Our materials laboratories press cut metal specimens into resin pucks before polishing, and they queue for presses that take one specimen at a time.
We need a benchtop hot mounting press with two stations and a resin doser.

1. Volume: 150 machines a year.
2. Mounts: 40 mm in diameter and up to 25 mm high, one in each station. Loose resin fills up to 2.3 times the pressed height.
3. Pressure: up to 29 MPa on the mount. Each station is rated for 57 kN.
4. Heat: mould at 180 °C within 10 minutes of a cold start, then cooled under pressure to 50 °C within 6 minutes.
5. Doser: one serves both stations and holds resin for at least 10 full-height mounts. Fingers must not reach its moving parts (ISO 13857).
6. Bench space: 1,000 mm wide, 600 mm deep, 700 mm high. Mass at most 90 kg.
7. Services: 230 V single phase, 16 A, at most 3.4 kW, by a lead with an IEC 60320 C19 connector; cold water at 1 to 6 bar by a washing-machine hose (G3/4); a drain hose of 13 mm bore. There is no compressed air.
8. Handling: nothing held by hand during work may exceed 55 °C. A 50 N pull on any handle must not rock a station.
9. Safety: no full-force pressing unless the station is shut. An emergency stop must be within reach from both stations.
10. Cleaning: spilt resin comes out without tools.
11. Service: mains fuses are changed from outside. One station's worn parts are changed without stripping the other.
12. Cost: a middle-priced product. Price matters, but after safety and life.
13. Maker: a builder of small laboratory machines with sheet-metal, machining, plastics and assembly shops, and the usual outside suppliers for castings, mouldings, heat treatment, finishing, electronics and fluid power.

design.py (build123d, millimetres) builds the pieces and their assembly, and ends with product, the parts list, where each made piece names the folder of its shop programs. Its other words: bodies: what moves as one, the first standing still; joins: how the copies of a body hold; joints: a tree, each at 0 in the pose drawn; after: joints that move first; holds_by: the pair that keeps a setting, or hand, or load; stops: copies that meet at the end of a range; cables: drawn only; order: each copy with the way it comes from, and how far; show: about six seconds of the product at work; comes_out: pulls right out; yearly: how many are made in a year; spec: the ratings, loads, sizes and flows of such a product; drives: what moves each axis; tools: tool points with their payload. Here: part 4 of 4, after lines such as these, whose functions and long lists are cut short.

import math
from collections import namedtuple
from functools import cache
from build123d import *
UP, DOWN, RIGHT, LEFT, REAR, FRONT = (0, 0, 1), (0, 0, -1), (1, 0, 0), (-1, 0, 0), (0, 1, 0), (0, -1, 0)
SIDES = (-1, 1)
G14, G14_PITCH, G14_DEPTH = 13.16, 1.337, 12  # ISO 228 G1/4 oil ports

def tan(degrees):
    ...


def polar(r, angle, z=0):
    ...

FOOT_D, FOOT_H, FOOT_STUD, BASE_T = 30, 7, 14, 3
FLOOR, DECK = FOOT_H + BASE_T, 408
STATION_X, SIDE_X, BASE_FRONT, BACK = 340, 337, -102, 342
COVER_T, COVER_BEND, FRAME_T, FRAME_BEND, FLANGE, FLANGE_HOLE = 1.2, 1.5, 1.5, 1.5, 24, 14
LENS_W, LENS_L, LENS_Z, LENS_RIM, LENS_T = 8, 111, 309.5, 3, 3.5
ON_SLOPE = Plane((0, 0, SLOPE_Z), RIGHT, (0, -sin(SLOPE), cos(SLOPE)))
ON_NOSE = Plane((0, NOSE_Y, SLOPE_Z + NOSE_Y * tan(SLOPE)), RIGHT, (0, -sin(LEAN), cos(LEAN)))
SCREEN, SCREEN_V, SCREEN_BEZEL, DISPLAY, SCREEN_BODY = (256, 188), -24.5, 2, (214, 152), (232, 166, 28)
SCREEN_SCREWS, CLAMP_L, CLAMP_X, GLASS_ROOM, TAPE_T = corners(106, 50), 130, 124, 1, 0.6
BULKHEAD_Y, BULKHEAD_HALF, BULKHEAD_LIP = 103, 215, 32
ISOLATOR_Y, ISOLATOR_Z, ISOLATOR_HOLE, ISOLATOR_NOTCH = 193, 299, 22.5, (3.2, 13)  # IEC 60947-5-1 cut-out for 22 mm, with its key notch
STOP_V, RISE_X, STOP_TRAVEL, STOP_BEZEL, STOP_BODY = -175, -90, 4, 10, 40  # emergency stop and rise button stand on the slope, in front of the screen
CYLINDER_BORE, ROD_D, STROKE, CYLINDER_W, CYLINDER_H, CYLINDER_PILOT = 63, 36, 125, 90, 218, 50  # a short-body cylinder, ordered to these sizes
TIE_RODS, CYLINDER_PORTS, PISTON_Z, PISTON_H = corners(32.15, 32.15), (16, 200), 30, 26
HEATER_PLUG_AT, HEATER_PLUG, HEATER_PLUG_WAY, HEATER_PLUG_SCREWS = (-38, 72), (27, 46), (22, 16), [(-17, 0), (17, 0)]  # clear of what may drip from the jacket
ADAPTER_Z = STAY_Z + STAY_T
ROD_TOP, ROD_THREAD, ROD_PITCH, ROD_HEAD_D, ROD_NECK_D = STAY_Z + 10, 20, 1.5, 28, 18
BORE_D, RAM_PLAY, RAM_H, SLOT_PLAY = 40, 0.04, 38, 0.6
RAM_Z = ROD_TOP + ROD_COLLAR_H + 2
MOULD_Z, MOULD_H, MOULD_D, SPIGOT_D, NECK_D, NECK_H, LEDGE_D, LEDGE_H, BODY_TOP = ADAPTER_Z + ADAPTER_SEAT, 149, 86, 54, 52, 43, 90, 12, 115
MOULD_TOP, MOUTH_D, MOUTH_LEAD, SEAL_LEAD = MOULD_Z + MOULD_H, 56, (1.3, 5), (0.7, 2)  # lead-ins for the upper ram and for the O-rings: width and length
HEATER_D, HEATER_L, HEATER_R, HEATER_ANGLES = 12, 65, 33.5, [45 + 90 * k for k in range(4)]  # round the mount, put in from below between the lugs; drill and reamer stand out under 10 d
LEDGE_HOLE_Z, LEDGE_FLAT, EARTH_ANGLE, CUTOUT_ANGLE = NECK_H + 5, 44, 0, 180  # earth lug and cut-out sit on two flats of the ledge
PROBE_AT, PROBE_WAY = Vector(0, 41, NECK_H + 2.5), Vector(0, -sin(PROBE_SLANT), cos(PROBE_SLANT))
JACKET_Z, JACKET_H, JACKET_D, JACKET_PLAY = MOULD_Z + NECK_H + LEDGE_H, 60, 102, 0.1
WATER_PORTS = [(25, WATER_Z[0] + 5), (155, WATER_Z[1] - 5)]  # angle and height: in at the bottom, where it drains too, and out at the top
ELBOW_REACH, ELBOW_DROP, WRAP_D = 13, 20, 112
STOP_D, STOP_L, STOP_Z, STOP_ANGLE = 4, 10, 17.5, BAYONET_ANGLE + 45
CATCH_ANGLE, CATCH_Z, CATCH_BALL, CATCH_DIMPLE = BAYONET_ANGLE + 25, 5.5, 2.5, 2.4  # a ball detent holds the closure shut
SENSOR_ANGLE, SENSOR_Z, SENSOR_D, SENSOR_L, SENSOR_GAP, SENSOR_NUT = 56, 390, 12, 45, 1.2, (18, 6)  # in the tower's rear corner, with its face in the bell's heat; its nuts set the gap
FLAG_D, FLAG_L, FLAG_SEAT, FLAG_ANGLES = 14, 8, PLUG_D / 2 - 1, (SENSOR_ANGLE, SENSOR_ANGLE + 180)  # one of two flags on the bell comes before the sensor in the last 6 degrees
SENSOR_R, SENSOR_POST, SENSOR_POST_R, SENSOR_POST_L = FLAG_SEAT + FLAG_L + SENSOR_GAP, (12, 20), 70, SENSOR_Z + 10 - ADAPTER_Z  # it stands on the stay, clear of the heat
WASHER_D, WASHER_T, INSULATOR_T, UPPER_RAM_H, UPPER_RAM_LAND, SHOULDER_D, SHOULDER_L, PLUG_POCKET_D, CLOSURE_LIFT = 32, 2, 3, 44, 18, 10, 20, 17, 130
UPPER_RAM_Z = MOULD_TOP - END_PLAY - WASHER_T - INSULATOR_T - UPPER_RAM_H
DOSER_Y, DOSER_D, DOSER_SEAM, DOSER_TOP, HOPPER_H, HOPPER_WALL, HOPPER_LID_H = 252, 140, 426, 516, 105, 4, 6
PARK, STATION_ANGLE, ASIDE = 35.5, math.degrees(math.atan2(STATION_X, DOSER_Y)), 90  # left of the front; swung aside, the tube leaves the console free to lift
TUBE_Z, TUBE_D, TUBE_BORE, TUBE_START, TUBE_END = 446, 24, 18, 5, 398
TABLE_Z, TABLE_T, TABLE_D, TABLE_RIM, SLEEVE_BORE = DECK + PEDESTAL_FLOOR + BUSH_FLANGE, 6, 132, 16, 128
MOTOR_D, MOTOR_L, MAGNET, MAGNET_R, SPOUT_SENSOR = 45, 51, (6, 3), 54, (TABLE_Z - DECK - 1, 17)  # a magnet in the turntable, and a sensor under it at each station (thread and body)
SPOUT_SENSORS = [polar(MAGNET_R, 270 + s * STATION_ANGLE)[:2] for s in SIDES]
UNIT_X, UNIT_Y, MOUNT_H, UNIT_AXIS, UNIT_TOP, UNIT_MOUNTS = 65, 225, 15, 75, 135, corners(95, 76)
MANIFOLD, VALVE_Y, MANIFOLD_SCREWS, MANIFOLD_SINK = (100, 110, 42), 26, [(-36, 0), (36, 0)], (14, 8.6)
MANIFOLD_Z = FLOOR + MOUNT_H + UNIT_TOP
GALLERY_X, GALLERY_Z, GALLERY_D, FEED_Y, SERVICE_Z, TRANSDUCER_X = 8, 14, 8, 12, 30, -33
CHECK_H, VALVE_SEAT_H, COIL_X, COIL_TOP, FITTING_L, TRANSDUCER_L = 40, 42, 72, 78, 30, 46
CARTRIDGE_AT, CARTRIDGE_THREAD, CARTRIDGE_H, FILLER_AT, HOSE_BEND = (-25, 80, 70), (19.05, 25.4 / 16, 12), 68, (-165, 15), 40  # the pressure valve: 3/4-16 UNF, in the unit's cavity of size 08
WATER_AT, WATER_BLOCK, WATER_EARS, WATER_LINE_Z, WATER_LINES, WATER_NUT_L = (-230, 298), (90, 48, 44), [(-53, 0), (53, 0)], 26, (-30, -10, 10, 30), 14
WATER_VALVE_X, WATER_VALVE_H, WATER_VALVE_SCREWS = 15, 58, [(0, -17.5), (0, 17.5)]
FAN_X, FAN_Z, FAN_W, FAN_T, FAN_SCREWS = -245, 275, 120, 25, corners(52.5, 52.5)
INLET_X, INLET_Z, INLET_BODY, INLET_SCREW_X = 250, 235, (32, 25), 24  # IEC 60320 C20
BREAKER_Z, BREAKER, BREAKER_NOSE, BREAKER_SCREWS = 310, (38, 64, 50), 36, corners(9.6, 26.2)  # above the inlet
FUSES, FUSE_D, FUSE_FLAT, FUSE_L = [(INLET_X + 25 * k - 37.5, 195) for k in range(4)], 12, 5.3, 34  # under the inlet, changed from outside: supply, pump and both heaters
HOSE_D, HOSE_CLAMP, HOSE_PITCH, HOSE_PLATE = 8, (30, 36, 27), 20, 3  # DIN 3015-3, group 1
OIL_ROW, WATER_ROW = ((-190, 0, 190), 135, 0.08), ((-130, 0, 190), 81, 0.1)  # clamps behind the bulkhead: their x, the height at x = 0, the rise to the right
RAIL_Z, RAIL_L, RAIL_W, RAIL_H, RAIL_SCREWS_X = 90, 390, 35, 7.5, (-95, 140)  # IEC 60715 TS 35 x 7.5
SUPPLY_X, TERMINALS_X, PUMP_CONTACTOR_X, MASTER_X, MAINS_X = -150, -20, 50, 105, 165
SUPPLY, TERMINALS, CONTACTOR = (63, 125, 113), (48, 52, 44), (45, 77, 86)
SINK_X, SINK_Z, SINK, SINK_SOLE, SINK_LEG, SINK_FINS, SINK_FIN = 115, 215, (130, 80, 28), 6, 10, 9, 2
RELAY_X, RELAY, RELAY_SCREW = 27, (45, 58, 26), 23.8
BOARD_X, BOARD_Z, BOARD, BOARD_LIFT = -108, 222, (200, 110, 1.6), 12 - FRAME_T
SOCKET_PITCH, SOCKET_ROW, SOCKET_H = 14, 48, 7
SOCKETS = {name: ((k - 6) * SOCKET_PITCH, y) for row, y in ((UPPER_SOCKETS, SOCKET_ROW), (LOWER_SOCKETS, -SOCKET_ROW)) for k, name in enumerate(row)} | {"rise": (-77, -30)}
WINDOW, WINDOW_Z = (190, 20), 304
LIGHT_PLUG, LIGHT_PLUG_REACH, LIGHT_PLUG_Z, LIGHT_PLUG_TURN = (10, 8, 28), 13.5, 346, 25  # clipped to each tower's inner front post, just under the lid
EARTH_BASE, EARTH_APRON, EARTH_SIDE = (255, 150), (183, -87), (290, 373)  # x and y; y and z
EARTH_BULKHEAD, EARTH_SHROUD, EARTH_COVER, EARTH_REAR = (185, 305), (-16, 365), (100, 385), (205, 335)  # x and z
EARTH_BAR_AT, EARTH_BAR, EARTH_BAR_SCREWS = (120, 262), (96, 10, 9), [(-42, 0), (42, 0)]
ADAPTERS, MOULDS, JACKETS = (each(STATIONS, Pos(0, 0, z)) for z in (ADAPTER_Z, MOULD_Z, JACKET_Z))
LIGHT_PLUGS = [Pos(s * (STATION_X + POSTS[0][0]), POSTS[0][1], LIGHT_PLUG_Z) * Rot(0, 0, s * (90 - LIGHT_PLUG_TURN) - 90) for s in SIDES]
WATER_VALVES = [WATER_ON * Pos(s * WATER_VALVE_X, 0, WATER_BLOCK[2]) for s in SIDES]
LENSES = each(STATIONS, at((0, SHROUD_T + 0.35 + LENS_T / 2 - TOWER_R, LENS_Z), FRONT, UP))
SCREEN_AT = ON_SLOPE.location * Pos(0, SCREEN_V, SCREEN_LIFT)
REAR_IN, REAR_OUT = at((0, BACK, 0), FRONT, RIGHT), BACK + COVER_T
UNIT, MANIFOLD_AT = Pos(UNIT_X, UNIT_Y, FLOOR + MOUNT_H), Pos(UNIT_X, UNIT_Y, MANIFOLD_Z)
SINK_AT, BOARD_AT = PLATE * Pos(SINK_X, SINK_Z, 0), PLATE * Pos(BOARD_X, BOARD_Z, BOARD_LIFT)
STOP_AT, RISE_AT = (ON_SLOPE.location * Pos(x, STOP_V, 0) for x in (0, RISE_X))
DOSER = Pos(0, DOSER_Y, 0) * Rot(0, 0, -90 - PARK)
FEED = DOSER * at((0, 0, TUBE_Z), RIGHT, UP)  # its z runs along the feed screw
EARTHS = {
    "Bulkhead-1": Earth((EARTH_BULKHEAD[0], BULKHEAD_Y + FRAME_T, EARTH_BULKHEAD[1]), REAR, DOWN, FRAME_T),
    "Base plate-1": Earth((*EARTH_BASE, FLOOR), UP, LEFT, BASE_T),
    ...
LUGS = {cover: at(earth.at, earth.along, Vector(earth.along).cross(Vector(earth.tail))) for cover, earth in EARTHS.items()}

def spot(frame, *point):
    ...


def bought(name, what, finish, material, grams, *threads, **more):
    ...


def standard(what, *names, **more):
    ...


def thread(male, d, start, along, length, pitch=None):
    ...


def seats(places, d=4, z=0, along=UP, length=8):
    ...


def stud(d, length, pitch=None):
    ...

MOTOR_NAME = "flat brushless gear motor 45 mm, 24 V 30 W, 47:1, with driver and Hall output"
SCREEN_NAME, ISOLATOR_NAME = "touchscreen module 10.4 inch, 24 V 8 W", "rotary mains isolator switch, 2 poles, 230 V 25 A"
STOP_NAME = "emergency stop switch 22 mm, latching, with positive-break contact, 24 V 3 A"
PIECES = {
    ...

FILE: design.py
    **bought("Pressure valve", "proportional pressure relief cartridge, size 08, 5 to 207 bar, 24 V 20 W, open without current", "#2b2d33 paint", "steel", 380, stud(CARTRIDGE_THREAD[0], CARTRIDGE_THREAD[2], CARTRIDGE_THREAD[1])),
    **bought("Directional valve", "4/3 solenoid valve ISO 4401-03, 24 V 29 W, at rest P shut and A and B open to T", "#2b2d33 paint", "steel", 1600),
    **bought("Check valve", "pilot-operated check valve ISO 4401-03, sandwich", "blackened steel", "steel", 800),
    **bought("Pressure transducer", "pressure transducer 250 bar G1/4 with seal, 0.5 to 4.5 V", "stainless steel", "stainless steel", 70, stud(G14, 10, G14_PITCH)),
    **bought("Oil fitting", "hose fitting G1/4 with seal, for DN4 micro-bore hose (8 outside, 340 bar, bend radius 40)", "zinc steel", "steel", 35, stud(G14, 10, G14_PITCH)),
    **bought("Gallery plug", "screw plug M10x1 with captive seal, 400 bar", "zinc steel", "steel", 7, stud(10, 7, 1)),
    **bought("Rubber mount", "rubber mount 22 x 15, M6 male and female", "black rubber", "steel", 18, stud(6, 8), *seats([(0, 0)], 6, MOUNT_H, DOWN, 7)),
    **bought("Foot", "machine foot 30 x 7 with M8 stud and rubber pad", "black rubber", "steel", 20, thread(True, 8, (0, 0, 0), UP, FOOT_STUD)),
    **bought("Heater", "cartridge heater 12 x 65, 230 V 300 W", "stainless steel", "stainless steel", 36),
    **bought("Thermocouple", "type K thermocouple 4.8 x 35, M6 screw-in", "stainless steel", "stainless steel", 7, stud(6, 7)),
    **bought("Thermal cut-out", "thermal cut-out 210 C, 250 V 16 A, M4 stud", "#e8e4da plastic", "ceramic", 8, stud(4, 6)),
    **bought("Closure sensor", "high-temperature inductive sensor M12x1 x 45 with PTFE cable, flush, range 2 mm, for 180 C, 24 V, PNP, normally open", "stainless steel", "stainless steel", 25, thread(True, SENSOR_D, (0, 0, 0), UP, SENSOR_L, 1)),
    **bought("Heater plug", "keyed hot-runner plug and socket, sealed to IP65, 250 V 16 A, with earth and type K contacts", "#8d9096 paint", "zinc", 70, *seats(HEATER_PLUG_SCREWS, length=9)),
    **bought("Insulating washer", "mica insulating washer 10.2 x 32 x 3, for 400 C and 300 MPa", "#b9a98a plastic", "ceramic", 5),

    **bought("Closure detent", "stainless spring ball plunger M4 x 9, 18 N, for 250 C", "stainless steel", "stainless steel", 1, thread(True, 4, (0, 0, -0.3), DOWN, 9)),
    **bought("Water elbow", "compression elbow M10x1 taper, DIN 158, with sealant, for 8 mm tube", "brass", "brass", 22, stud(10, 5, 1)),
    **bought("Insulating wrap", "knitted glass-fibre insulating sleeve 99 x 6.5", "#d9d4c4 plastic", "felt", 25),
    **bought("Water manifold", "tap-water manifold for two valves, with G3/4 inlet, strainer, backflow stop, 2 l/min regulators, drain, and compression ports for 8 mm tube", "aluminium", "aluminium", 480,
             *seats([(s * WATER_VALVE_X + x, y) for s in SIDES for x, y in WATER_VALVE_SCREWS], 4, WATER_BLOCK[2], DOWN, 9)),
    **bought("Water valve", "solenoid valve 3/2 for hot water with face seals, 24 V 5 W, at rest open to the drain", "brass", "brass", 150), **bought("Fan", "fan 120 x 25, 24 V 4 W", "black plastic", "PBT", 150),
    **bought("Fan guard", "wire fan guard 120 mm", "chrome", "steel", 35),
    **bought("Mains inlet", "mains inlet IEC 60320 C20 with filter, 230 V 16 A", "black plastic", "PA6", 90),
    **bought("Isolator", ISOLATOR_NAME, "#3a3a3c plastic", "PA6", 130, thread(True, 22, (0, 0, 0), UP, COVER_T + 3, 1)),
    **bought("Isolator handle", ISOLATOR_NAME, "#c8202c plastic", "PA6", 22),
    **{name: nut for name in ("Isolator nut", "Stop nut") for nut in bought(name, "panel nut M22x1", "black plastic", "PA6", 2, thread(False, 22, (0, 0, 0), UP, 3, 1)).values()},
    **bought("Stop switch", STOP_NAME, "#e6c419 plastic", "PA6", 25, stud(22, 12, 1)), **bought("Stop button", STOP_NAME, "#c8202c plastic", "PA6", 12),
    **bought("Rise button", "flush push button 22 mm, spring return, with normally open contact, 24 V 3 A", "black plastic", "PA6", 20, stud(22, 12, 1)),
    **bought("DIN rail", "DIN rail TS 35 x 7.5", "zinc steel", "steel", 130), **bought("Power supply", "DIN rail power supply 230 V to 24 V 240 W, with input fuse and overload cut-off", "aluminium", "aluminium", 900),
    **bought("Terminal strip", "DIN rail terminal blocks with earth, 230 V 32 A", "#8d9096 plastic", "PA6", 80), **bought("Contactor", "contactor, 4 poles, 230 V 18 A, coil 24 V 5 W", "#d5d6d2 plastic", "PA6", 330),
    **bought("Breaker", "panel circuit breaker with 30 mA residual-current trip (RCBO), 2 poles, 16 A, 230 V", "black plastic", "PA6", 220, *seats(BREAKER_SCREWS, 3, length=6)), **bought("Heater relay", "solid-state relay 230 V 25 A, 24 V input", "black plastic", "PBT", 95),
    **bought("Earth lug", "ring terminal M5, nickel-plated, for 340 C", "nickel", "copper", 2), **bought("Earth bar", "earth bar, 8 ways", "brass", "brass", 65, *seats(EARTH_BAR_SCREWS, length=EARTH_BAR[2])),
    **bought("Fuse holder", "shock-safe panel fuse holder M12x1, 250 V 10 A, with fuse 5 x 20, T 6.3 A", "black plastic", "PBT", 7, thread(True, FUSE_D, (0, 0, 0), UP, 10, 1)),
    **bought("Fuse nut", "panel nut M12x1", "black plastic", "PA6", 1, thread(False, FUSE_D, (0, 0, 0), UP, 3, 1)),
    **bought("Grommet", "edge grommet 190 x 20", "black rubber", "rubber", 15), **bought("Edge guard", "clip-on edge guard 6.5 x 9.5 x 200 with steel core, for 1 to 2 mm sheet", "black plastic", "PVC", 14),
    **bought("Hose clamp", "twin hose clamp DIN 3015-3, group 1, 2 x 8, polyamide, with cover plate", "black plastic", "PA6", 40),
    **bought("Touchscreen", SCREEN_NAME, "#2f3034 plastic", "ABS", 850, *seats(SCREEN_SCREWS, 4, -SCREEN_BODY[2], UP, 9)), **bought("Screen glass", SCREEN_NAME, "#4d4f57 plastic", "glass", 140),
    **bought("Screen tape", SCREEN_NAME, "black plastic", "foam", 1), **bought("Screen gasket", SCREEN_NAME, "black rubber", "foam", 3),
    **bought("Light strip", "blue LED strip 24 V 1 W", "white plastic", "PET", 4), **bought("Light plug", "keyed plug and socket, 2 poles, 24 V 3 A, for 105 C, with spring clip for a 10 mm post", "black plastic", "PA6", 4),
    **bought("Gearmotor", MOTOR_NAME, "steel", "steel", 300), **bought("Gearmotor shaft", MOTOR_NAME, "steel", "steel", 12),
    **bought("Lip seal", "shaft lip seal 15 x 24 x 5, NBR", "black rubber", "rubber NBR", 3), **bought("End bush", "polymer plain bearing 8 x 10 x 5", "#c9b458 plastic", "PA6", 1),
    **bought("Ball plunger", "spring ball plunger M6 x 14, 28 N", "stainless steel", "stainless steel", 2, thread(True, 6, (0, 0, -0.3), DOWN, 14)),
    **bought("Spout sensor", "screw-in Hall switch M5x0.5, 5 V, open collector", "stainless steel", "stainless steel", 4, stud(5, SPOUT_SENSOR[0], 0.5)), **standard("MAGNET 6x3", "Magnet"),
    **bought("Pivot washer", "axial washer AS 4060, 40 x 60 x 1", "steel", "steel", 12),
    **bought("Pivot circlip", "circlip DIN 471 40 x 1.75", "blackened steel", "spring steel", 6, flexible=True),
    **bought("Shoulder screw", "shoulder screw ISO 7379 10 x 20 M8", "blackened steel", "steel", 26, thread(True, 8, (0, 0, -SHOULDER_L), DOWN, 13)),
    **standard("ORING 85x2.5", "Jacket O-ring", material="rubber FKM"), **standard("ORING 8x2", "Manifold O-ring", material="rubber NBR"),
    **standard("ISO7380 M4x8", "Console screw", "Screen screw", "Side screw", "Bulkhead screw", "Inlet screw", "Earth bar screw", "Hatch screw"), **standard("ISO4017 M4x6", "Apron screw"),
    **standard("ISO7380 M4x6", "Rear screw", "Beam screw", "Rail screw"), **standard("ISO7380 M5x8", "Stay screw", "Earth screw"),
    **standard("ISO7380 M4x10", "Heater plug screw", "Sink screw", "Relay screw", "Cooling screw", "Water valve screw"), **standard("ISO7380 M4x35", "Fan screw"), **standard("ISO7380 M3x6", "Board screw", "Breaker screw"),
    **standard("ISO7380 M5x12", "Post screw"), **standard("ISO10642 M5x12", "Pedestal screw", "Flag screw"), **standard("ISO7380 M8x16", "Cylinder screw"), **standard("ISO4762 M12x35", "Adapter bolt"), **standard("ISO4762 M6x10", "Unit screw"),
    **standard("ISO4762 M8x50", "Manifold screw"), **standard("ISO4762 M5x90", "Valve screw"), **standard("ISO4762 M4x10", "Motor screw"), **standard("ISO10642 M5x40", "Lid screw", finish="blackened steel"),
    **standard("ISO10642 M4x12", "Feed block screw"), **standard("ISO10642 M4x25", "Nozzle screw"), **standard("ISO4026 M6x16", "Mould lock screw"), **standard("ISO4026 M5x8", "Tube screw", "Funnel screw", finish="blackened steel"),
    **standard("ISO4026 M4x8", "Jacket screw"), **standard("ISO2338 4x10", "Closure stop pin"), **standard("ISO2338 4x30", "Stem pin"), **standard("ISO2338 8x12", "Swing stop pin"),
    **standard("CLINCH M4", "Apron nut", "Side nut", "Rear nut", "Inlet nut", "Hatch nut", "Beam nut", "Bulkhead nut", "Rail nut", "Cooling nut"), **standard("CLINCH M5", "Pedestal nut", "Stay nut"), **standard("CLINCH M6", "Mount nut"),
    **standard("INSERT M4x6", "Console insert"), **standard("STANDOFF M3x12", "Board standoff"),
    **standard("STUD M5x12", "Earth stud"), **standard("ISO7040 M5", "Earth nut"), **standard("ISO7040 M8", "Foot nut"), **standard("ISO10511 M4", "Fan nut"),
    **standard("ISO4026 M4x6", "Heater screw"), **standard("ISO7380 M4x12", "Sensor post screw"), **standard("ISO4035 M12x1", "Sensor nut"), **standard("STUD M6x40", "Clamp stud"), **standard("ISO7040 M6", "Clamp nut"),
}


def some(name, first, last=None):
    return [f"{name}-{k}" for k in range(first, (last or first) + 1)]


def of(station, name, count=1):
    """The copies of a piece that belong to station 1 (left) or 2 (right)."""
    return some(name, (station - 1) * count + 1, station * count)


def put(copies, way=None, travel=30, **more):
    return {"put": [copies] if isinstance(copies, str) else copies, **({"from": list(way), "travel": travel} if way is not None else {}), **more}


def group(name, *steps):
    return {"group": name, "steps": list(steps)}


def fixed(pieces, host, how="press"):
    return [[piece, host, how] for piece in pieces]


HANDS = {1: "left", 2: "right"}
CLOSURE = ("Bayonet plug", "Closure stop pin", "Closure detent", "Closure stem", "Stem pin", "Closure cap", "Cross handle", "Handle grip", "Handle tip")
FLAGS = ("Closure flag", "Flag screw")
ALONG, INWARD = polar(1, -90 - PARK), tuple(-ON_SLOPE.z_dir)
AGAINST = tuple(-Vector(ALONG))
RAIL_UNITS = ["Power supply-1", "Terminal strip-1", "Contactor-1", "Contactor-2", "Terminal strip-2"]
TO_LEFT, TO_RIGHT, TO_ASIDE = PARK - STATION_ANGLE, PARK + STATION_ANGLE, PARK - ASIDE
OPEN = {n: {f"{hand} closure turn": 90, f"{hand} closure lift": CLOSURE_LIFT} for n, hand in HANDS.items()}


def earth_steps(cover):
    k, along = list(EARTHS).index(cover) + 1, Vector(EARTHS[cover].along)
    return [put(f"Earth stud-{k}", -along, 15), put(f"Earth lug-{k}", along, 15), put(f"Earth nut-{k}", along, 15)]


def station_steps(n):
    axis = [(2 * n - 3) * STATION_X, 0, 0]
    return [
        put(of(n, "Oil fitting", 2), (3 - 2 * n, 0, 0), 15), put(of(n, "Rod head"), UP, 30),
        group(f"stay {n}", put(f"Stay {HANDS[n]}-1"), put(of(n, "Heater plug"), UP, 10), put(of(n, "Heater plug screw", 2), DOWN, 15)), put(f"@stay {n}", UP, 45),
        put(of(n, "Lower ram"), RIGHT, 50), put(of(n, "Adapter"), UP, 80), put(of(n, "Adapter bolt", 4), UP, 80),
        group(f"jacket {n}", put(of(n, "Water jacket")), put(of(n, "Jacket O-ring", 4), UP, 65)),
        group(f"mould {n}", put(of(n, "Mould")), put(f"@jacket {n}", UP, 100), put(of(n, "Jacket screw"), FRONT, 12), put(of(n, "Insulating wrap"), UP, 100),
              *(put(elbow, polar(1, a), 20) for elbow, (a, _) in zip(of(n, "Water elbow", 2), WATER_PORTS)), put(of(n, "Heater", 4), DOWN, 115),
              *(put(screw, polar(1, a), 10) for screw, a in zip(of(n, "Heater screw", 4), HEATER_ANGLES)), put(of(n, "Thermocouple"), -PROBE_WAY, 45), put(of(n, "Thermal cut-out"), polar(1, CUTOUT_ANGLE), 10),
              put(f"Earth lug-{len(EARTHS) + n}", polar(1, EARTH_ANGLE), 10), put(of(n, "Earth screw"), polar(1, EARTH_ANGLE), 12)),
        put(f"@mould {n}", UP, 60, turn={"at": axis, "axis": UP, "angle": 45}), put(of(n, "Mould lock screw"), FRONT, 20),
        group(f"sensor {n}", put(of(n, "Sensor post")), put(of(n, "Closure sensor"), polar(1, SENSOR_ANGLE), 35), *(put(nut, polar(s, SENSOR_ANGLE), 20) for s, nut in zip(SIDES, of(n, "Sensor nut", 2)))),
        put(f"@sensor {n}", UP, 170), put(of(n, "Sensor post screw", 2), DOWN, 15), put(of(n, "Light plug"), UP, 35),
    ]


def tower_steps(n):
    shroud = f"Shroud {HANDS[n]}-1"
    stud_step, *lug_steps = earth_steps(shroud)
    return [group(f"shroud {n}", put(shroud), put(of(n, "Light lens"), REAR, 20), put(of(n, "Light strip"), REAR, 20), stud_step), put(f"@shroud {n}", UP, 410), *lug_steps]


def closure_steps(n):
    return [group(f"closure {n}", put(of(n, "Bayonet plug")), put(of(n, "Closure stop pin"), polar(1, STOP_ANGLE), 15), put(of(n, "Closure detent"), polar(1, CATCH_ANGLE), 15),
                  *(put(copy, polar(1, a), 15) for name in FLAGS for copy, a in zip(of(n, name, 2), FLAG_ANGLES)),
                  put(of(n, "Shoulder screw"), UP, 55), put(of(n, "Thrust washer"), DOWN, 30), put(of(n, "Insulating washer"), DOWN, 30), put(of(n, "Upper ram"), DOWN, 25),
                  put(of(n, "Closure stem"), UP, 25), put(of(n, "Stem pin"), REAR, 35), put(of(n, "Closure cap"), UP, 60),
                  put(of(n, "Cross handle"), RIGHT, 140), put(of(n, "Handle grip"), LEFT, 50), put(of(n, "Handle tip"), RIGHT, 25)),
            put(f"@closure {n}", UP, 70, turn={"at": [(2 * n - 3) * STATION_X, 0, 0], "axis": UP, "angle": 90})]


# Service: the breaker is reset and the mains fuses are changed from outside, at the rear; the hatch opens the rear bay, for the oil filler, the valves and the rear panel's terminals.
# With its closure off, each insulating ring lifts out by hand. The hopper is run empty before its two set screws come out.
# Three screws free a tower's lid; under it the light plug is pulled and the earth nut undone, and the shroud lifts off.
# Then the sensor post's two screws, one plug, two tubes and the lock screw free the mould, and the lower ram slides off its rod.
# Board, relays and rail lie under the console. With the doser swung aside, it lifts off on the loops of its four leads: its rear screws are reached through the hatch, the apron's by a spanner from the front.
ORDER = [
    put("Base plate-1"), put(some("Mount nut", 1, 4) + some("Bulkhead nut", 1, 3) + some("Side nut", 1, 4) + some("Cooling nut", 1, 2), DOWN, 5), *earth_steps("Base plate-1"),
    put(some("Foot", 1, 8), DOWN, 20), put(some("Foot nut", 1, 8), UP, 15), *(put(of(n, "Cylinder") + of(n, "Piston rod"), UP, 40) for n in HANDS), put(some("Lid post", 1, 6), UP, 20),
    put(some("Cylinder screw", 1, 8) + some("Post screw", 1, 6), DOWN, 20), *station_steps(1), *station_steps(2),
    put(some("Rubber mount", 1, 4), UP, 12), put("Power unit-1", UP, 20), put(some("Unit screw", 1, 4), UP, 20), put("Pressure valve-1", UP, 35),
    group("manifold", put("Manifold-1"), put("Gallery plug-1", REAR, 12), put("Gallery plug-2", FRONT, 12), put(some("Oil fitting", 5, 6), LEFT, 15), put(some("Oil fitting", 7, 8), RIGHT, 15),
          put("Pressure transducer-1", REAR, 15), put("Pressure transducer-2", FRONT, 15), put(some("Manifold O-ring", 1, 2), DOWN, 10)),
    put("@manifold", UP, 20), put(some("Manifold screw", 1, 2), UP, 60), put(some("Check valve", 1, 2), UP, 20), put(some("Directional valve", 1, 2), UP, 20), put(some("Valve screw", 1, 8), UP, 95),
    put("Water manifold-1", UP, 20), put(some("Cooling screw", 1, 2), UP, 15), put(some("Water valve", 1, 2), UP, 10), put(some("Water valve screw", 1, 4), UP, 15),
    group("electrics", put("Bulkhead-1"), put(some("Rail nut", 1, 2) + some("Stay nut", 1, 4), REAR, 5), put(some("Board standoff", 1, 6), REAR, 15), *earth_steps("Bulkhead-1"), put("Grommet-1", FRONT, 10),
          put(some("Clamp stud", 1, 6), FRONT, 45), put(some("Hose clamp", 1, 6), REAR, 45), put(some("Clamp nut", 1, 6), REAR, 12), put("Edge guard-1", LEFT, 12), put("Edge guard-2", RIGHT, 12),
          put("Earth bar-1", REAR, 10), put(some("Earth bar screw", 1, 2), FRONT, 15), put("DIN rail-1", FRONT, 10), put(some("Rail screw", 1, 2), FRONT, 20), put(RAIL_UNITS, FRONT, 10),
          put("Heat sink-1", FRONT, 10), put(some("Sink screw", 1, 2), REAR, 15), put(some("Heater relay", 1, 2), FRONT, 10), put(some("Relay screw", 1, 4), FRONT, 40),
          put("Controller board-1", FRONT, 10), put(some("Board screw", 1, 6), FRONT, 10)),
    put("@electrics", path=[[0, 0, 40], [0, -8, 0], [0, 0, 360]]), put(some("Bulkhead screw", 1, 3), UP, 12), put(some("Stay screw", 1, 4), FRONT, 12),
    group("apron", put("Apron-1"), put(some("Apron nut", 1, 3), UP, 5), *earth_steps("Apron-1")),
    group("console", put("Console-1"), put(some("Console block", 1, 4), INWARD, 50), put(some("Console insert", 1, 4), INWARD, 10), put(["Touchscreen-1", "Screen tape-1", "Screen glass-1", "Screen gasket-1"], ON_SLOPE.z_dir, 45),
          put(["Stop switch-1", "Stop button-1", "Rise button-1"], ON_SLOPE.z_dir, 45), put(some("Stop nut", 1, 2), INWARD, 45),
          put(some("Screen clamp", 1, 2), INWARD, 30), put(some("Screen screw", 1, 4), INWARD, 12), put("@apron", -ON_NOSE.z_dir, 60), put(some("Console screw", 1, 2), INWARD, 12)),
    put("@console", UP, 410), put(some("Apron screw", 1, 3), DOWN, 12), put(some("Console screw", 3, 4), INWARD, 12),
    *tower_steps(1), *tower_steps(2), put(some("Tower lid", 1, 2), UP, 35), put(some("Top plate", 1, 2), UP, 20), put(some("Lid screw", 1, 6), UP, 45), put(some("Insulating ring", 1, 2), UP, 50),
    group("left side", put("Side panel left-1"), put(some("Rear nut", 1, 4), FRONT, 5), *earth_steps("Side panel left-1")),
    group("right side", put("Side panel right-1"), put(some("Rear nut", 5, 8), FRONT, 5), *earth_steps("Side panel right-1"),
          put("Isolator-1", LEFT, 10), put("Isolator nut-1", RIGHT, 10), put("Isolator handle-1", RIGHT, 20)),
    put("@left side", path=[[0, 90, 0], [-80, 0, 0]]), put("@right side", path=[[0, 90, 0], [80, 0, 0]]),
    *(put(of(n, "Side screw", 2), path=[[0, 0, 200], [(3 - 2 * n) * 30, 0, 0], [0, 230, 0]]) for n in HANDS),
    group("beam", put("Deck beam-1"), put(some("Beam nut", 1, 2), RIGHT, 5), put(some("Beam nut", 3, 4), LEFT, 5), put(some("Pedestal nut", 1, 3), DOWN, 5)),
    put("@beam", UP, 40), put(some("Beam screw", 1, 2), LEFT, 12), put(some("Beam screw", 3, 4), RIGHT, 12),
    group("top", put("Top cover-1"), *earth_steps("Top cover-1")), put("@top", UP, 50), put(["Rear screw-4", "Rear screw-8"], REAR, 12),
    group("pedestal", put("Doser pedestal-1"), put("Pivot bush-1", UP, 45), put("Swing stop pin-1", UP, 20), put(["Ball plunger-1", *some("Spout sensor", 1, 2)], DOWN, 25)), put("@pedestal", UP, 25), put(some("Pedestal screw", 1, 3), UP, 25),
    group("feed drive", put("Feed block-1"), put("Lip seal-1", AGAINST, 20),
          put(["Gearmotor-1", "Gearmotor shaft-1"], AGAINST, 80), put(some("Motor screw", 1, 2), AGAINST, 15)),
    group("feed screw", put("Screw shaft-1"), put("Screw hub-1", AGAINST, 10), put("Screw spiral-1", ALONG, 420)),
    group("spout", put("Spout head-1"), put("End bush-1", AGAINST, 60), put("Spout flap-1", AGAINST, 20), put("Feed tube-1", AGAINST, 20), put("Spout nozzle-1", DOWN, 10), put(some("Nozzle screw", 1, 2), DOWN, 35)),
    group("doser", put("Turntable-1"), put("Magnet-1", DOWN, 10), put("Doser sleeve-1", UP, 15), put("@feed drive", UP, 100), put(some("Feed block screw", 1, 2), DOWN, 15), put("@feed screw", ALONG, 80), put("@spout", ALONG, 420), put("Tube screw-1", UP, 20)),
    put("@doser", UP, 50), put("Pivot washer-1", path=[[0, 0, -30], [0, 150, 0]]), put("Pivot circlip-1", DOWN, 10),
    group("hopper", put("Feed funnel-1"), put("Hopper-1", UP, 85), put("Finger guard-1", UP, 35)), put("@hopper", UP, 60), put("Funnel screw-1", ALONG, 12), put("Funnel screw-2", AGAINST, 12), put("Hopper lid-1", UP, 10),
    group("rear", put("Rear panel-1"), put(some("Hatch nut", 1, 6) + some("Inlet nut", 1, 2), FRONT, 5), *earth_steps("Rear panel-1"), put("Mains inlet-1", REAR, 65), put(some("Inlet screw", 1, 2), REAR, 12),
          put(some("Fuse holder", 1, 4), REAR, 40), put(some("Fuse nut", 1, 4), FRONT, 40), put("Breaker-1", FRONT, 25), put(some("Breaker screw", 1, 4), REAR, 12), put("Fan-1", FRONT, 10), put("Fan guard-1", REAR, 10), put(some("Fan screw", 1, 4), REAR, 40), put(some("Fan nut", 1, 4), FRONT, 10)),
    put("@rear", REAR, 80), put(some("Rear screw", 1, 3) + some("Rear screw", 5, 7), REAR, 12), put("Service hatch-1", REAR, 10), put(some("Hatch screw", 1, 6), REAR, 12), *closure_steps(1), *closure_steps(2),
]

# ---- Hoses and cables
HOT_LEADS = ("white PTFE", "#d9d4c4 PTFE")  # their insulation bears 260 C
HEATER_LANES = (208, 182)  # the heights at which the leads of each station cross the oil hoses


def run(d, finish, *way, on_doser=99, bend=None):
    """A cable through corners, each rounded to its bend radius or a little over three diameters; from corner on_doser on it turns with the doser."""
    points = [Vector(p) for p in way]
    ways = [(b - a).normalized() for a, b in zip(points, points[1:])]
    marks = [(0, points[0], ways[0])]
    for k, (u, v) in enumerate(zip(ways, ways[1:]), 1):
        reach = (bend or 3.1 * d) * tan(u.get_angle(v) / 2)
        marks += [(k, points[k] - u * reach, u), (k, points[k] + v * reach, v)]
    marks.append((len(ways), points[-1], ways[-1]))
    return {"d": d, "finish": finish, "through": [["doser" if k >= on_doser else "frame", [round(c, 2) for c in p], [round(c, 3) for c in w]] for k, p, w in marks]}


def pair(d, finishes, apart, *way):
    """Two single leads, side by side."""
    return [run(d, finish, *(Vector(p) + Vector(apart) * s / 2 for p in way)) for s, finish in zip(SIDES, finishes)]


def from_board(name, lane):
    x, y, z = spot(BOARD_AT, *SOCKETS[name], BOARD[2] + SOCKET_H)
    return [(x, y, z), (x, lane, z)]


def through_window(name, y=135):
    start, (x, lane, _) = from_board(name, 70)
    return [start, (x, lane, start[2]), (x, lane, WINDOW_Z), (x, y, WINDOW_Z)]


def on_rail(x, y, size, way, z):
    """From a terminal on the upper or lower shoulder of a rail unit, to the height z."""
    return [(x, y, RAIL_Z + way * size[1] / 2), (x, y, z)]


def in_clamps(row, bore, *places):
    """Points on the line through the upper (1) or lower (-1) bores of a row of clamps."""
    _, z, rise = row
    return [(x, BULKHEAD_Y + FRAME_T + HOSE_CLAMP[2] / 2, z + rise * x + bore * HOSE_PITCH / 2 * math.hypot(1, rise)) for x in places]


def oil_hoses():
    """Three run through the clamps, which hold them off the bulkhead; the short one to the right cylinder's head passes its edge in free air."""
    tip, (low, high), z = STATION_X - CYLINDER_W / 2 - FITTING_L, (FLOOR + port for port in CYLINDER_PORTS), MANIFOLD_Z + SERVICE_Z
    a, b, front, rear = UNIT_X - MANIFOLD[0] / 2 - FITTING_L, UNIT_X + MANIFOLD[0] / 2 + FITTING_L, UNIT_Y - VALVE_Y, UNIT_Y + VALVE_Y
    return [run(HOSE_D, "black rubber", *way, bend=HOSE_BEND) for way in (
        [(a, rear, z), (-78, rear, z), (-78, 185, z), *in_clamps(OIL_ROW, -1, -78, -266), (-200, 0, low), (-tip, 0, low)],
        [(a, front, z), (-60, front, z), *in_clamps(OIL_ROW, -1, -60, 264), (209, 0, low), (tip, 0, low)],
        [(b, rear, z), (270, rear, z), *in_clamps(OIL_ROW, 1, 270, -273), (-199, 0, high), (-tip, 0, high)],
        [(b, front, z), (248, front, z), (248, 95, z + 5), (200, 0, high), (tip, 0, high)])]


def water_hoses():
    """PTFE tubes that fall all the way from the jackets' elbows to the manifold; the right station's fall 1 in 10 through their clamps."""
    (inlet, outlet), z, nuts = WATER_PORTS, FLOOR + WATER_LINE_Z, WATER_AT[1] - WATER_BLOCK[1] / 2 - WATER_NUT_L
    elbow = lambda s, port: spot(JACKETS[s > 0], *polar(JACKET_D / 2 + ELBOW_REACH, port[0], port[1] - ELBOW_DROP))
    down = lambda s, port, low: [elbow(s, port), (*elbow(s, port)[:2], low)]
    a, b, c, d = (WATER_AT[0] + x for x in WATER_LINES)
    into = lambda x: [(x, nuts - 30, z + 1), (x, nuts, z)]
    ways = [[*down(-1, outlet, 180), (-385, 62, 115), (-300, 62, 85), (-292, 150, 55), *into(a)], [*down(-1, inlet, 140), (-280, 130, 85), *into(b)],
            [*down(1, inlet, 205), (398, 64, 165), (315, 64, 140), *in_clamps(WATER_ROW, 1, 262, c), *into(c)], [*down(1, outlet, 130), *in_clamps(WATER_ROW, -1, 285, d), *into(d)]]
    return [run(HOSE_D, "#dfe6ea plastic", *way, bend=HOSE_BEND) for way in ways]


def station_leads(s, hand):
    """Heaters, cut-out, probe and the mould's earth go round the mould to the station's plug; its probe lead, the closure sensor and the light go on to the board."""
    here, under, ledge, (u, v) = (lambda *points: [(s * STATION_X + x, y, z) for x, y, z in points]), MOULD_Z + NECK_H, MOULD_Z + LEDGE_HOLE_Z, HEATER_PLUG_AT
    to_plug = lambda r, arc, z, x, y: [*(polar(r, a, z) for a in arc), (u + x, v + y, z), (u + x, v + y, ADAPTER_Z + HEATER_PLUG[1])]
    ways = ((49, (45, 65, 85), 10, -1), (0, (), -1, -9), (52, (225, 200, 175, 155), -9, -3), (55, (315, 340, 5, 30, 55, 80), 9, 8))
    leads = []
    for angle, (r, arc, x, y) in zip(HEATER_ANGLES, ways):
        leads += pair(1.6, HOT_LEADS, (1.4, -1.4 if angle == 225 else 1.4, 1.8), *here(*(polar(HEATER_R, angle, under - drop) for drop in (2, 7)), *to_plug(r, arc, under - 7, x, y)))
    leads += pair(2, HOT_LEADS, (1.6, 1.6, 2.2), *here((-LEDGE_FLAT - 6, 5, ledge), (-LEDGE_FLAT - 6, 40, ledge), *to_plug(0, (), ledge, -6, 8)))
    leads.append(run(2.5, "#b8c832 PTFE", *here((LEDGE_FLAT + 2.75, 18, ledge), *to_plug(55, (32, 55, 80), ledge, 0, 1))))
    leads.append(run(2, "#8a5a2b PTFE", *here(*(PROBE_AT + (0, 0, MOULD_Z) - PROBE_WAY * out for out in (5, 10)), *to_plug(0, (), under - 7, 7, -9))))
    probe, closure = from_board(f"{hand} probe", 62 if s < 0 else 32), from_board(f"{hand} closure", 54 if s < 0 else 24)
    lane, tail = HEATER_LANES[s > 0], [polar(SENSOR_R + SENSOR_L + out, SENSOR_ANGLE, SENSOR_Z) for out in (0, 9.5)]
    leads.append(run(3, "#8a5a2b PTFE", *here((u + 6 * s, v, ADAPTER_Z), (u + 6 * s, v, lane - 9)), (s * 262, v, lane - 9), (s * 212, *probe[1][1:]), *probe[::-1]))
    leads.append(run(3, "grey PTFE", *here(*tail, (*tail[1][:2], 345), (7, 79, 300), (7, 79, 222), (7, 75, lane - 18)), (s * 262, 64, lane - 18), (s * 212, *closure[1][1:]), *closure[::-1]))
    light, strip = from_board(f"{hand} light", -64), spot(LENSES[s > 0], LENS_L / 2, 0, -1.25)
    socket, plug, above = (spot(LIGHT_PLUGS[s > 0], LIGHT_PLUG_REACH, 0, z) for z in (0, LIGHT_PLUG[2], LIGHT_PLUG[2] + 12))
    leads += pair(1.4, ("red rubber", "black rubber"), (0, 1.6, 0), strip, (strip[0], strip[1] + 5, above[2]), above, plug)
    leads.append(run(4, "grey rubber", socket, (*socket[:2], 220), (socket[0], *light[1][1:]), *light[::-1]))
    return leads


def mains_cables():
    """3G1.5 from the inlet to the terminals, five cores of 1.5 to the fuses and back, 3G0.75 to each load; what goes to the rear panel has a loop for its 80 mm of travel."""
    inlet, switch, relay_top, breaker = REAR_OUT - 56, SIDE_X - COVER_T - 58, SINK_Z + RELAY[1] / 2, BACK - BREAKER[2]
    left, right, (u, v) = SINK_X - RELAY_X, SINK_X + RELAY_X, HEATER_PLUG_AT
    to_plug = lambda s, y: [(s * 206, y, HEATER_LANES[s > 0]), (s * 262, v, HEATER_LANES[s > 0]), *((s * (STATION_X - 5) + u, v, z) for z in (HEATER_LANES[s > 0], ADAPTER_Z))]
    fuse = lambda k, aside, back: [(FUSES[k][0] + aside, BACK - FUSE_L - y, FUSES[k][1]) for y in (back, 0)]
    return [
        run(8, "grey rubber", (INLET_X + 6, inlet, INLET_Z), (INLET_X + 6, 255, INLET_Z), (INLET_X + 6, 255, BREAKER_Z - 22), (INLET_X + 6, breaker, BREAKER_Z - 22)),
        run(8, "grey rubber", (INLET_X + 6, breaker, BREAKER_Z + 22), (INLET_X + 6, 255, BREAKER_Z + 22), (195, 255, 340), (195, ISOLATOR_Y, 352), (switch + 28, ISOLATOR_Y, 352), (switch + 28, ISOLATOR_Y, ISOLATOR_Z + 24)),
        run(8, "grey rubber", (switch, ISOLATOR_Y, ISOLATOR_Z), (248, ISOLATOR_Y, ISOLATOR_Z), (248, 60, 284), (192, 42, 284), (192, 42, 142), *on_rail(MAINS_X + 16, 92, TERMINALS, 1, 142)[::-1]),
        run(9, "grey rubber", *on_rail(MAINS_X + 4, 72, TERMINALS, 1, 150), (190, 68, 190), (190, 68, 298), (232, 100, 298), (222, 268, 330), *fuse(0, -2, 34)),
        *(run(3, "#8a5a2b rubber", *fuse(k, 3, 12)[::-1], *fuse(k + 1, -3, 12)) for k in range(3)),
        run(8, "grey rubber", *on_rail(MAINS_X + 8, 75, TERMINALS, -1, 24), *on_rail(MASTER_X + 10, 75, CONTACTOR, -1, 24)[::-1]),
        run(6, "grey rubber", *on_rail(MAINS_X - 8, 90, TERMINALS, -1, 14), (0, 90, 14), *on_rail(SUPPLY_X + 40, 90, SUPPLY, -1, 14)[1:], (SUPPLY_X + 20, 90, RAIL_Z - SUPPLY[1] / 2)),
        run(8, "grey rubber", *on_rail(MASTER_X - 10, 76, CONTACTOR, 1, 156), *on_rail(TERMINALS_X + 16, 76, TERMINALS, 1, 156)[::-1]),
        run(6, "grey rubber", *on_rail(TERMINALS_X + 16, 76, TERMINALS, -1, 30), *on_rail(PUMP_CONTACTOR_X - 10, 76, CONTACTOR, -1, 30)[::-1]),
        run(6, "black rubber", *on_rail(PUMP_CONTACTOR_X - 10, 58, CONTACTOR, 1, 150), (190, 56, 156), (228, 86, 162), (228, 112, 180), (205, 150, 180), (205, 172, 162), (205, UNIT_Y - 28, 162)),
        run(6, "grey rubber", *on_rail(TERMINALS_X, 90, TERMINALS, 1, 136), (24, 90, 136), (24, 90, 264), (left + 14, 68, 264), (left + 14, 68, relay_top)),
        run(6, "grey rubber", *on_rail(TERMINALS_X - 14, 90, TERMINALS, 1, 152), (8, 90, 152), (8, 90, 280), (right - 14, 68, 280), (right - 14, 68, relay_top)),
        run(6, "#a8402a rubber", (left - 14, 56, relay_top), (left - 14, 56, 264), (20, 48, 264), (-20, 44, 252), (-206, 44, 252), *to_plug(-1, 44)),
        run(6, "#a8402a rubber", (right + 14, 56, relay_top), (right + 14, 56, 268), (206, 56, 268), *to_plug(1, 56)),
    ]


def earth_wires():
    """From the inlet to the bulkhead's stud, from the apron, with a loop for the console's lift, to the rail's earth terminal, and from each other cover to the bar."""
    lug = lambda cover, on: [spot(LUGS[cover], 0, -18 - y, 2.75) for y in (0, on)]
    (middle, z), lane = EARTH_BAR_AT, BULKHEAD_Y + FRAME_T + EARTH_BAR[2] / 2
    way = lambda k, height: [(middle + 9 * k, lane, height), (middle + 9 * k, lane, z + EARTH_BAR[1] / 2)]
    shroud = lambda s, hand: [*lug(f"Shroud {hand}-1", 132), (s * 280, 93, 215), (s * 275, 118, 215), (s * 275, 118, 330), (s * 230, lane, 330), *way(3 * s, 330)]
    ways = [[(INLET_X - 8, REAR_OUT - 56, INLET_Z), (INLET_X - 8, 268, INLET_Z), (200, 250, 300), (205, 190, 225), (EARTH_BULKHEAD[0], 130, 255), *lug("Bulkhead-1", 32)[::-1]],
            [*lug("Apron-1", 24), *((x, y, FLOOR + 4) for x, y in ((10, -45), (10, -20), (EARTH_APRON[0], -20), (EARTH_APRON[0], 84))), (EARTH_APRON[0], 84, RAIL_Z - TERMINALS[1] / 2)],
            [*lug("Base plate-1", 44), (193, 156, 200), (193, 140, z - 20), (152, 130, z), (152, lane + EARTH_BAR[2] / 2, z)], shroud(-1, "left"), shroud(1, "right"),
            [*lug("Side panel left-1", 32), (-260, 150, 338), (-200, 116, 338), (middle - 18, 116, 338), *way(-2, 300)],
            [*lug("Side panel right-1", 32), (260, 150, 366), (middle + 18, 125, 345), *way(2, 315)],
            [*lug("Top cover-1", 16), (middle + 14, 310, 368), (middle + 9, 135, 345), *way(1, 315)],
            [*lug("Rear panel-1", 70), (185, 300, 250), (180, 285, 335), (middle, 135, 335), *way(0, 310)]]
    return [run(3.5, "#b8c832 rubber", *points) for points in ways]

def control_cables():
    plug_z, (front, rear), tap = MANIFOLD_Z + MANIFOLD[2] + CHECK_H + COIL_TOP - 12, (UNIT_Y - VALVE_Y, UNIT_Y + VALVE_Y), (UNIT_X + TRANSDUCER_X, MANIFOLD_Z + SERVICE_Z + 10)
    up_x, down_x, low_z, reach = UNIT_X + COIL_X, UNIT_X - COIL_X, plug_z - 14, MANIFOLD[1] / 2 + TRANSDUCER_L - 8  # the coil at a valve's B end joins P to A and raises the ram
    lane_z, screen, cartridge = BOARD_Z - SOCKET_ROW, [spot(SCREEN_AT, 0, -40, -SCREEN_BODY[2] - drop) for drop in (26, 6)], spot(UNIT * Pos(CARTRIDGE_AT), -18.5, 0, CARTRIDGE_H - 14)
    pivot, stop_x, rise_x = spot(DOSER, 2, -4, 0)[:2], BOARD_X + SOCKETS["stop"][0], BOARD_X + SOCKETS["rise"][0]
    cables = [
        run(4, "grey rubber", *from_board("stop", 71), (stop_x, 71, 20), (stop_x, -50, 20), (0, -50, 20), *(spot(STOP_AT, 0, 0, -STOP_BODY - drop) for drop in (20, 0))),  # it dips to the floor, and so does the next, to let the console lift
        run(3, "grey rubber", *from_board("rise", -50), (rise_x, -50, 27), (RISE_X, -50, 27), *(spot(RISE_AT, 0, 0, -STOP_BODY - drop) for drop in (20, 0))),
        run(4, "grey rubber", *through_window("fan", 220), (-150, 250, 200), (-165, BACK - 12, FAN_Z), (FAN_X + FAN_W / 2, BACK - 12, FAN_Z)),
        *(run(3, "grey rubber", *through_window(f"{hand} water", 130), spot(valve, 0, 0, 150), spot(valve, 0, 0, WATER_VALVE_H)) for hand, valve in zip(HANDS.values(), WATER_VALVES)),
        *(run(2.5, "grey rubber", *through_window(f"{hand} spout", 170), (x, DOSER_Y + y, 360), (x, DOSER_Y + y, DECK - SPOUT_SENSOR[1])) for hand, (x, y) in zip(HANDS.values(), SPOUT_SENSORS)),
        run(4, "black rubber", *through_window("pressure valve", 180), (-52, 225, 285), (-50, cartridge[1], 270), (-50, *cartridge[1:]), cartridge),
        run(3.5, "grey rubber", *through_window("doser", 160), (-70, pivot[1], 345), (*pivot, 345), (*pivot, 395), *(spot(DOSER, *p) for p in ((2, -4, 426.5), (2, 42, 426.5), (-22, 42, 434), (-42, 34, TUBE_Z), (-42, MOTOR_D / 2 - 1, TUBE_Z))), on_doser=7),
        run(4, "grey rubber", *through_window("left pressure", 230), (-70, UNIT_Y + reach, 240), (tap[0], UNIT_Y + reach, 240), (tap[0], UNIT_Y + reach, tap[1])),
        run(4, "grey rubber", *through_window("right pressure", 128), (-65, UNIT_Y - reach, 240), (tap[0], UNIT_Y - reach, 240), (tap[0], UNIT_Y - reach, tap[1])),
        run(4, "black rubber", *through_window("left up", 200), (-66, 285, plug_z), (up_x, 285, plug_z), (up_x, rear + 14, plug_z)),
        run(4, "black rubber", *through_window("right up", 152), (up_x, 152, plug_z), (up_x, front - 14, plug_z)),
        run(4, "black rubber", *through_window("right down", 118), (-38, 140, low_z), (-38, front, low_z), (down_x - 14, front, low_z)),
        run(4, "black rubber", *through_window("left down", 118), (-24, 140, low_z), (-24, 168, low_z), (30, 168, low_z), (30, rear, low_z), (down_x + 14, rear, low_z)),
        run(5, "red rubber", *from_board("supply", 66), (BOARD_X + SOCKETS["supply"][0], 66, RAIL_Z + SUPPLY[1] / 2)),
        run(4, "grey rubber", *from_board("screen", 55), (-105, 10, 166), (-105, -36, 140), *((x, y, FLOOR + 3) for x, y in ((-105, -36), (-215, -36), (-215, -64), (-30, -64))), (0, screen[0][1], 160), *screen),  # its loop lets the console lift
    ]
    for name, lane, x, z in (("pump contactor", 42, PUMP_CONTACTOR_X + 12, RAIL_Z + CONTACTOR[1] / 2), ("master contactor", 50, MASTER_X + 12, RAIL_Z + CONTACTOR[1] / 2),
                             ("left relay", 60, SINK_X - RELAY_X + 14, SINK_Z - RELAY[1] / 2), ("right relay", 70, SINK_X + RELAY_X + 14, SINK_Z - RELAY[1] / 2)):
        cables.append(run(3, "grey rubber", *from_board(name, lane), (x, lane, lane_z), (x, lane, z)))
    return cables


# Rails and loads. Every control cable is sheathed and holds both leads of its load; mains cables hold live, neutral and earth.
#   230 V 16 A: inlet with filter > breaker with 30 mA trip > isolator > terminal strip 2; 14.7 A with all on
#     earth: inlet > the bulkhead's stud; its bare zinc carries rail and bar. Each metal cover has a wire, each mould a screw and a wire through its plug; lids have their posts.
#     terminal strip 2 > the four 6.3 A fuses in the rear panel > terminal strip 2: one to the power supply, three by the master contactor to terminal strip 1. That contactor stops rams and heaters, the isolator everything.
#     terminal strip 1 > pump contactor > pump motor, 550 W, 3.6 A
#     terminal strip 1 > heater relay > heater plug > cut-out > four heaters, 1200 W, 5.2 A, at each station
#   24 V 10 A: power supply > socket "supply" of the controller board; each outlet has a fuse of its own, and a watchdog drops them all if the program hangs
#     stop button, 1.8 A > both contactor coils 0.2 A, both relay inputs, and the doser's gearmotor 1.3 A with its run and Hall lines
#     left and right up and down: valve coils, 1.2 A, one of each pair at a time; the check valves brake the rams without power
#     rise button: the board's wiring feeds an up coil only while its closure sensor reports shut or this button is held
#     pressure valve 0.8 A, pulsed; a resistor holds it at 0.13 A while a ram goes up whose closure sensor (24 V) doesn't report shut
#     left and right water 0.2 A, fan 0.17 A, both lights 0.04 A, each by its light plug; screen: 0.35 A, with the serial lines
#   5 V 0.5 A: the board's converter > microcontroller, thermocouple converters (probes), pressure transducers, and the spout sensors, each of which bars its ram's up coil by a diode
CABLES = [*oil_hoses(), *water_hoses(), *station_leads(-1, "left"), *station_leads(1, "right"), *mains_cables(), *earth_wires(), *control_cables()]

product = {
    "name": "Twin-station hydraulic hot mounting press with resin doser",
    "yearly": 150,
    "pieces": PIECES,
    "bodies": {
        "frame": ["Base plate-1"],
        **{f"{hand} ram": [f"{name}-{n}" for name in ("Piston rod", "Rod head", "Lower ram")] for n, hand in HANDS.items()},
        **{f"{hand} upper ram": [f"{name}-{n}" for name in ("Upper ram", "Shoulder screw", "Thrust washer", "Insulating washer")] for n, hand in HANDS.items()},
        **{f"{hand} closure": [f"{name}-{n}" for name in CLOSURE] + [copy for name in FLAGS for copy in of(n, name, 2)] for n, hand in HANDS.items()},
        "doser": ["Turntable-1", "Pivot washer-1", "Pivot circlip-1", "Doser sleeve-1", "Feed block-1", "Feed funnel-1", "Gearmotor-1", "Lip seal-1", "Feed tube-1", "Tube screw-1", "Spout head-1", "End bush-1", "Spout nozzle-1", "Hopper-1", "Hopper lid-1",
                  "Finger guard-1", "Spout flap-1", "Magnet-1", *(copy for name in ("Feed block screw", "Funnel screw", "Motor screw", "Nozzle screw") for copy in some(name, 1, 2))],
        "feed screw": ["Gearmotor shaft-1", "Screw hub-1", "Screw shaft-1", "Screw spiral-1"],
        "isolator handle": ["Isolator handle-1"],
        "stop button": ["Stop button-1"],
    },
    "joins": [
        *fixed(some("Apron nut", 1, 3), "Apron-1"), *fixed(some("Rear nut", 1, 4), "Side panel left-1"), *fixed(some("Rear nut", 5, 8), "Side panel right-1"),
        *fixed(some("Inlet nut", 1, 2) + some("Hatch nut", 1, 6), "Rear panel-1"), *fixed([*some("Stay nut", 1, 4), *some("Rail nut", 1, 2), *some("Board standoff", 1, 6), *some("Clamp stud", 1, 6)], "Bulkhead-1"),
        *fixed(some("Edge guard", 1, 2), "Bulkhead-1", "clamp"), ["Light plug-1", "Lid post-2", "clamp"], ["Light plug-2", "Lid post-4", "clamp"],
        *([f"Insulating ring-{n}", f"{seat}-{n}", "rests"] for n in HANDS for seat in ("Top plate", "Tower lid")),
        *fixed([*some("Mount nut", 1, 4), *some("Bulkhead nut", 1, 3), *some("Side nut", 1, 4), *some("Cooling nut", 1, 2)], "Base plate-1"),
        *([f"Earth stud-{k}", cover, "press"] for k, cover in enumerate(EARTHS, 1)),
        *fixed(some("Console block", 1, 4), "Console-1", "glue"),
        *([f"Console insert-{k}", f"Console block-{k}", "press"] for k in range(1, 5)),  # knurled and set in hot
        *fixed(RAIL_UNITS, "DIN rail-1", "snap"), *fixed(some("Beam nut", 1, 4) + some("Pedestal nut", 1, 3), "Deck beam-1"),
        *(join for n, hand in HANDS.items() for join in ([f"Light lens-{n}", f"Shroud {hand}-1", "glue"], [f"Light strip-{n}", f"Light lens-{n}", "glue"])),
        *([f"{pin}-{n}", f"Bayonet plug-{n}", "press"] for n in HANDS for pin in ("Closure stop pin", "Stem pin")),
        *fixed(["Pivot bush-1", "Swing stop pin-1"], "Doser pedestal-1"), ["Lip seal-1", "Feed block-1", "press"], ["End bush-1", "Spout head-1", "press"], ["Feed tube-1", "Spout head-1", "glue"],
        ["Magnet-1", "Turntable-1", "glue"], ["Hopper-1", "Feed funnel-1", "glue"], ["Finger guard-1", "Hopper-1", "glue"], ["Hopper lid-1", "Hopper-1", "rests"],
        *fixed(["Screw hub-1", "Screw spiral-1"], "Screw shaft-1", "weld"),  # TIG
    ],
    "joints": [
        *({"name": f"{hand} closure lift", "type": "slide", "on": "frame", "moves": f"{hand} upper ram", "at": [(2 * n - 3) * STATION_X, 0, UPPER_RAM_Z + UPPER_RAM_LAND / 2], "axis": UP,
           "range": [0, CLOSURE_LIFT], "after": {f"{hand} closure turn": 90}, "comes_out": True, "holds_by": "hand"} for n, hand in HANDS.items()),
        *({"name": f"{hand} closure turn", "type": "hinge", "on": f"{hand} upper ram", "moves": f"{hand} closure", "at": [(2 * n - 3) * STATION_X, 0, MOULD_TOP], "axis": UP, "range": [0, 90],
           "holds_by": [f"Closure detent-{n}", f"Mould-{n}"]} for n, hand in HANDS.items()),
        *({"name": f"{hand} ram", "type": "slide", "on": "frame", "moves": f"{hand} ram", "at": [(2 * n - 3) * STATION_X, 0, ROD_TOP], "axis": UP, "range": [0, STROKE], "after": OPEN[n]} for n, hand in HANDS.items()),
        {"name": "doser swing", "type": "hinge", "on": "frame", "moves": "doser", "at": [0, DOSER_Y, TABLE_Z], "axis": UP, "range": [TO_ASIDE, TO_RIGHT], "after": OPEN[1] | OPEN[2], "holds_by": ["Ball plunger-1", "Turntable-1"]},
        {"name": "feed screw", "type": "hinge", "on": "doser", "moves": "feed screw", "at": spot(FEED, 0, 0, 0), "axis": AGAINST},
        {"name": "isolator", "type": "hinge", "on": "frame", "moves": "isolator handle", "at": [SIDE_X, ISOLATOR_Y, ISOLATOR_Z], "axis": RIGHT, "range": [0, 90], "holds_by": ["Isolator-1", "Isolator handle-1"]},
        {"name": "stop", "type": "slide", "on": "frame", "moves": "stop button", "at": spot(STOP_AT, 0, 0, 0), "axis": INWARD, "range": [0, STOP_TRAVEL], "holds_by": ["Stop switch-1", "Stop button-1"]},
    ],
    "stops": [
        *({"joint": f"{hand} ram", "at": end, "between": [f"Piston rod-{n}", f"Cylinder-{n}"]} for n, hand in HANDS.items() for end in (0, STROKE)),
        *({"joint": f"{hand} closure turn", "at": end, "between": [f"Closure stop pin-{n}", f"Mould-{n}"]} for n, hand in HANDS.items() for end in (0, 90)),
        *({"joint": "doser swing", "at": end, "between": ["Turntable-1", "Swing stop pin-1"]} for end in (TO_ASIDE, TO_RIGHT)),
        *({"joint": "stop", "at": end, "between": ["Stop button-1", "Stop switch-1"]} for end in (0, STOP_TRAVEL)),
    ],
    "drives": [
        # 63 bore: 57 kN at 183 bar, 64.5 kN at the relief valve's 207; 0.95 l/min gives 5 mm/s; the check valve is the brake.
        # The pump starts unloaded, and the pressure valve ramps it to the set pressure; with a closure open the board's wiring holds that valve at about 20 bar.
        # A raised ram stands 1 mm above the deck, and the smooth bore leaves no shear point.
        *({"joint": f"{hand} ram", "by": [f"Cylinder-{n}", f"Piston rod-{n}"], "rated": 57000, "peak": 64500, "speed": 5, "brake": True} for n, hand in HANDS.items()),
        # 93 rpm, about 2 ml of resin a turn; the right-hand spiral turns clockwise, seen from the spout
        {"joint": "feed screw", "by": ["Gearmotor-1", "Gearmotor shaft-1"], "rated": 1.5, "peak": 3, "speed": 560},
    ],
    "tools": [{"on": f"Lower ram-{n}", "at": [(2 * n - 3) * STATION_X, 0, RAM_Z + RAM_H], "payload_kg": 0.2} for n in HANDS],
    "cables": CABLES,
    "order": ORDER,
    "show": [
        {"move": {"left closure turn": 90, "right closure turn": 90}, "seconds": 0.6},
        {"move": {"left closure lift": CLOSURE_LIFT, "right closure lift": CLOSURE_LIFT}, "seconds": 0.6},
        {"move": {"left ram": STROKE, "right ram": STROKE}, "seconds": 0.7},
        {"move": {"left ram": 0, "right ram": 0, "doser swing": TO_LEFT}, "seconds": 0.7},
        {"move": {"feed screw": 720}, "seconds": 0.5, "steady": True},
        {"move": {"doser swing": TO_RIGHT}, "seconds": 0.9},
        {"move": {"feed screw": 1440}, "seconds": 0.5, "steady": True},
        {"move": {"doser swing": 0}, "seconds": 0.7},
        {"move": {"left closure lift": 0, "right closure lift": 0}, "seconds": 0.6},
        {"move": {"left closure turn": 0, "right closure turn": 0}, "seconds": 0.5},
        {"move": {"left ram": 39, "right ram": 39}, "seconds": 0.5},
        {"light": True, "seconds": 0.5},
    ],
    "spec": {
        "grams": 68000,
        "volts": 230, "watts": 3400, "hot": {**{mould: 180 for mould in some("Mould", 1, 2)}, **{heater: 230 for heater in some("Heater", 1, 8)}},
        "loads": [{"joint": "right ram", "newtons": 57000}, {"in": "Manifold-1", "bar": 207}, {"in": "Water jacket-2", "bar": 6}],  # the rated force (29 MPa on a 40 mm mount takes 36.4 kN); the relief valve's setting; tap water
        "flows": [{"of": "water", "bar": 1, "bore": 4, **{end: spot(jacket, *polar(JACKET_D / 2 + ELBOW_REACH, a, z - ELBOW_DROP + 2)) for end, (a, z) in zip(("in", "out"), WATER_PORTS)}} for jacket in JACKETS],
    },
}
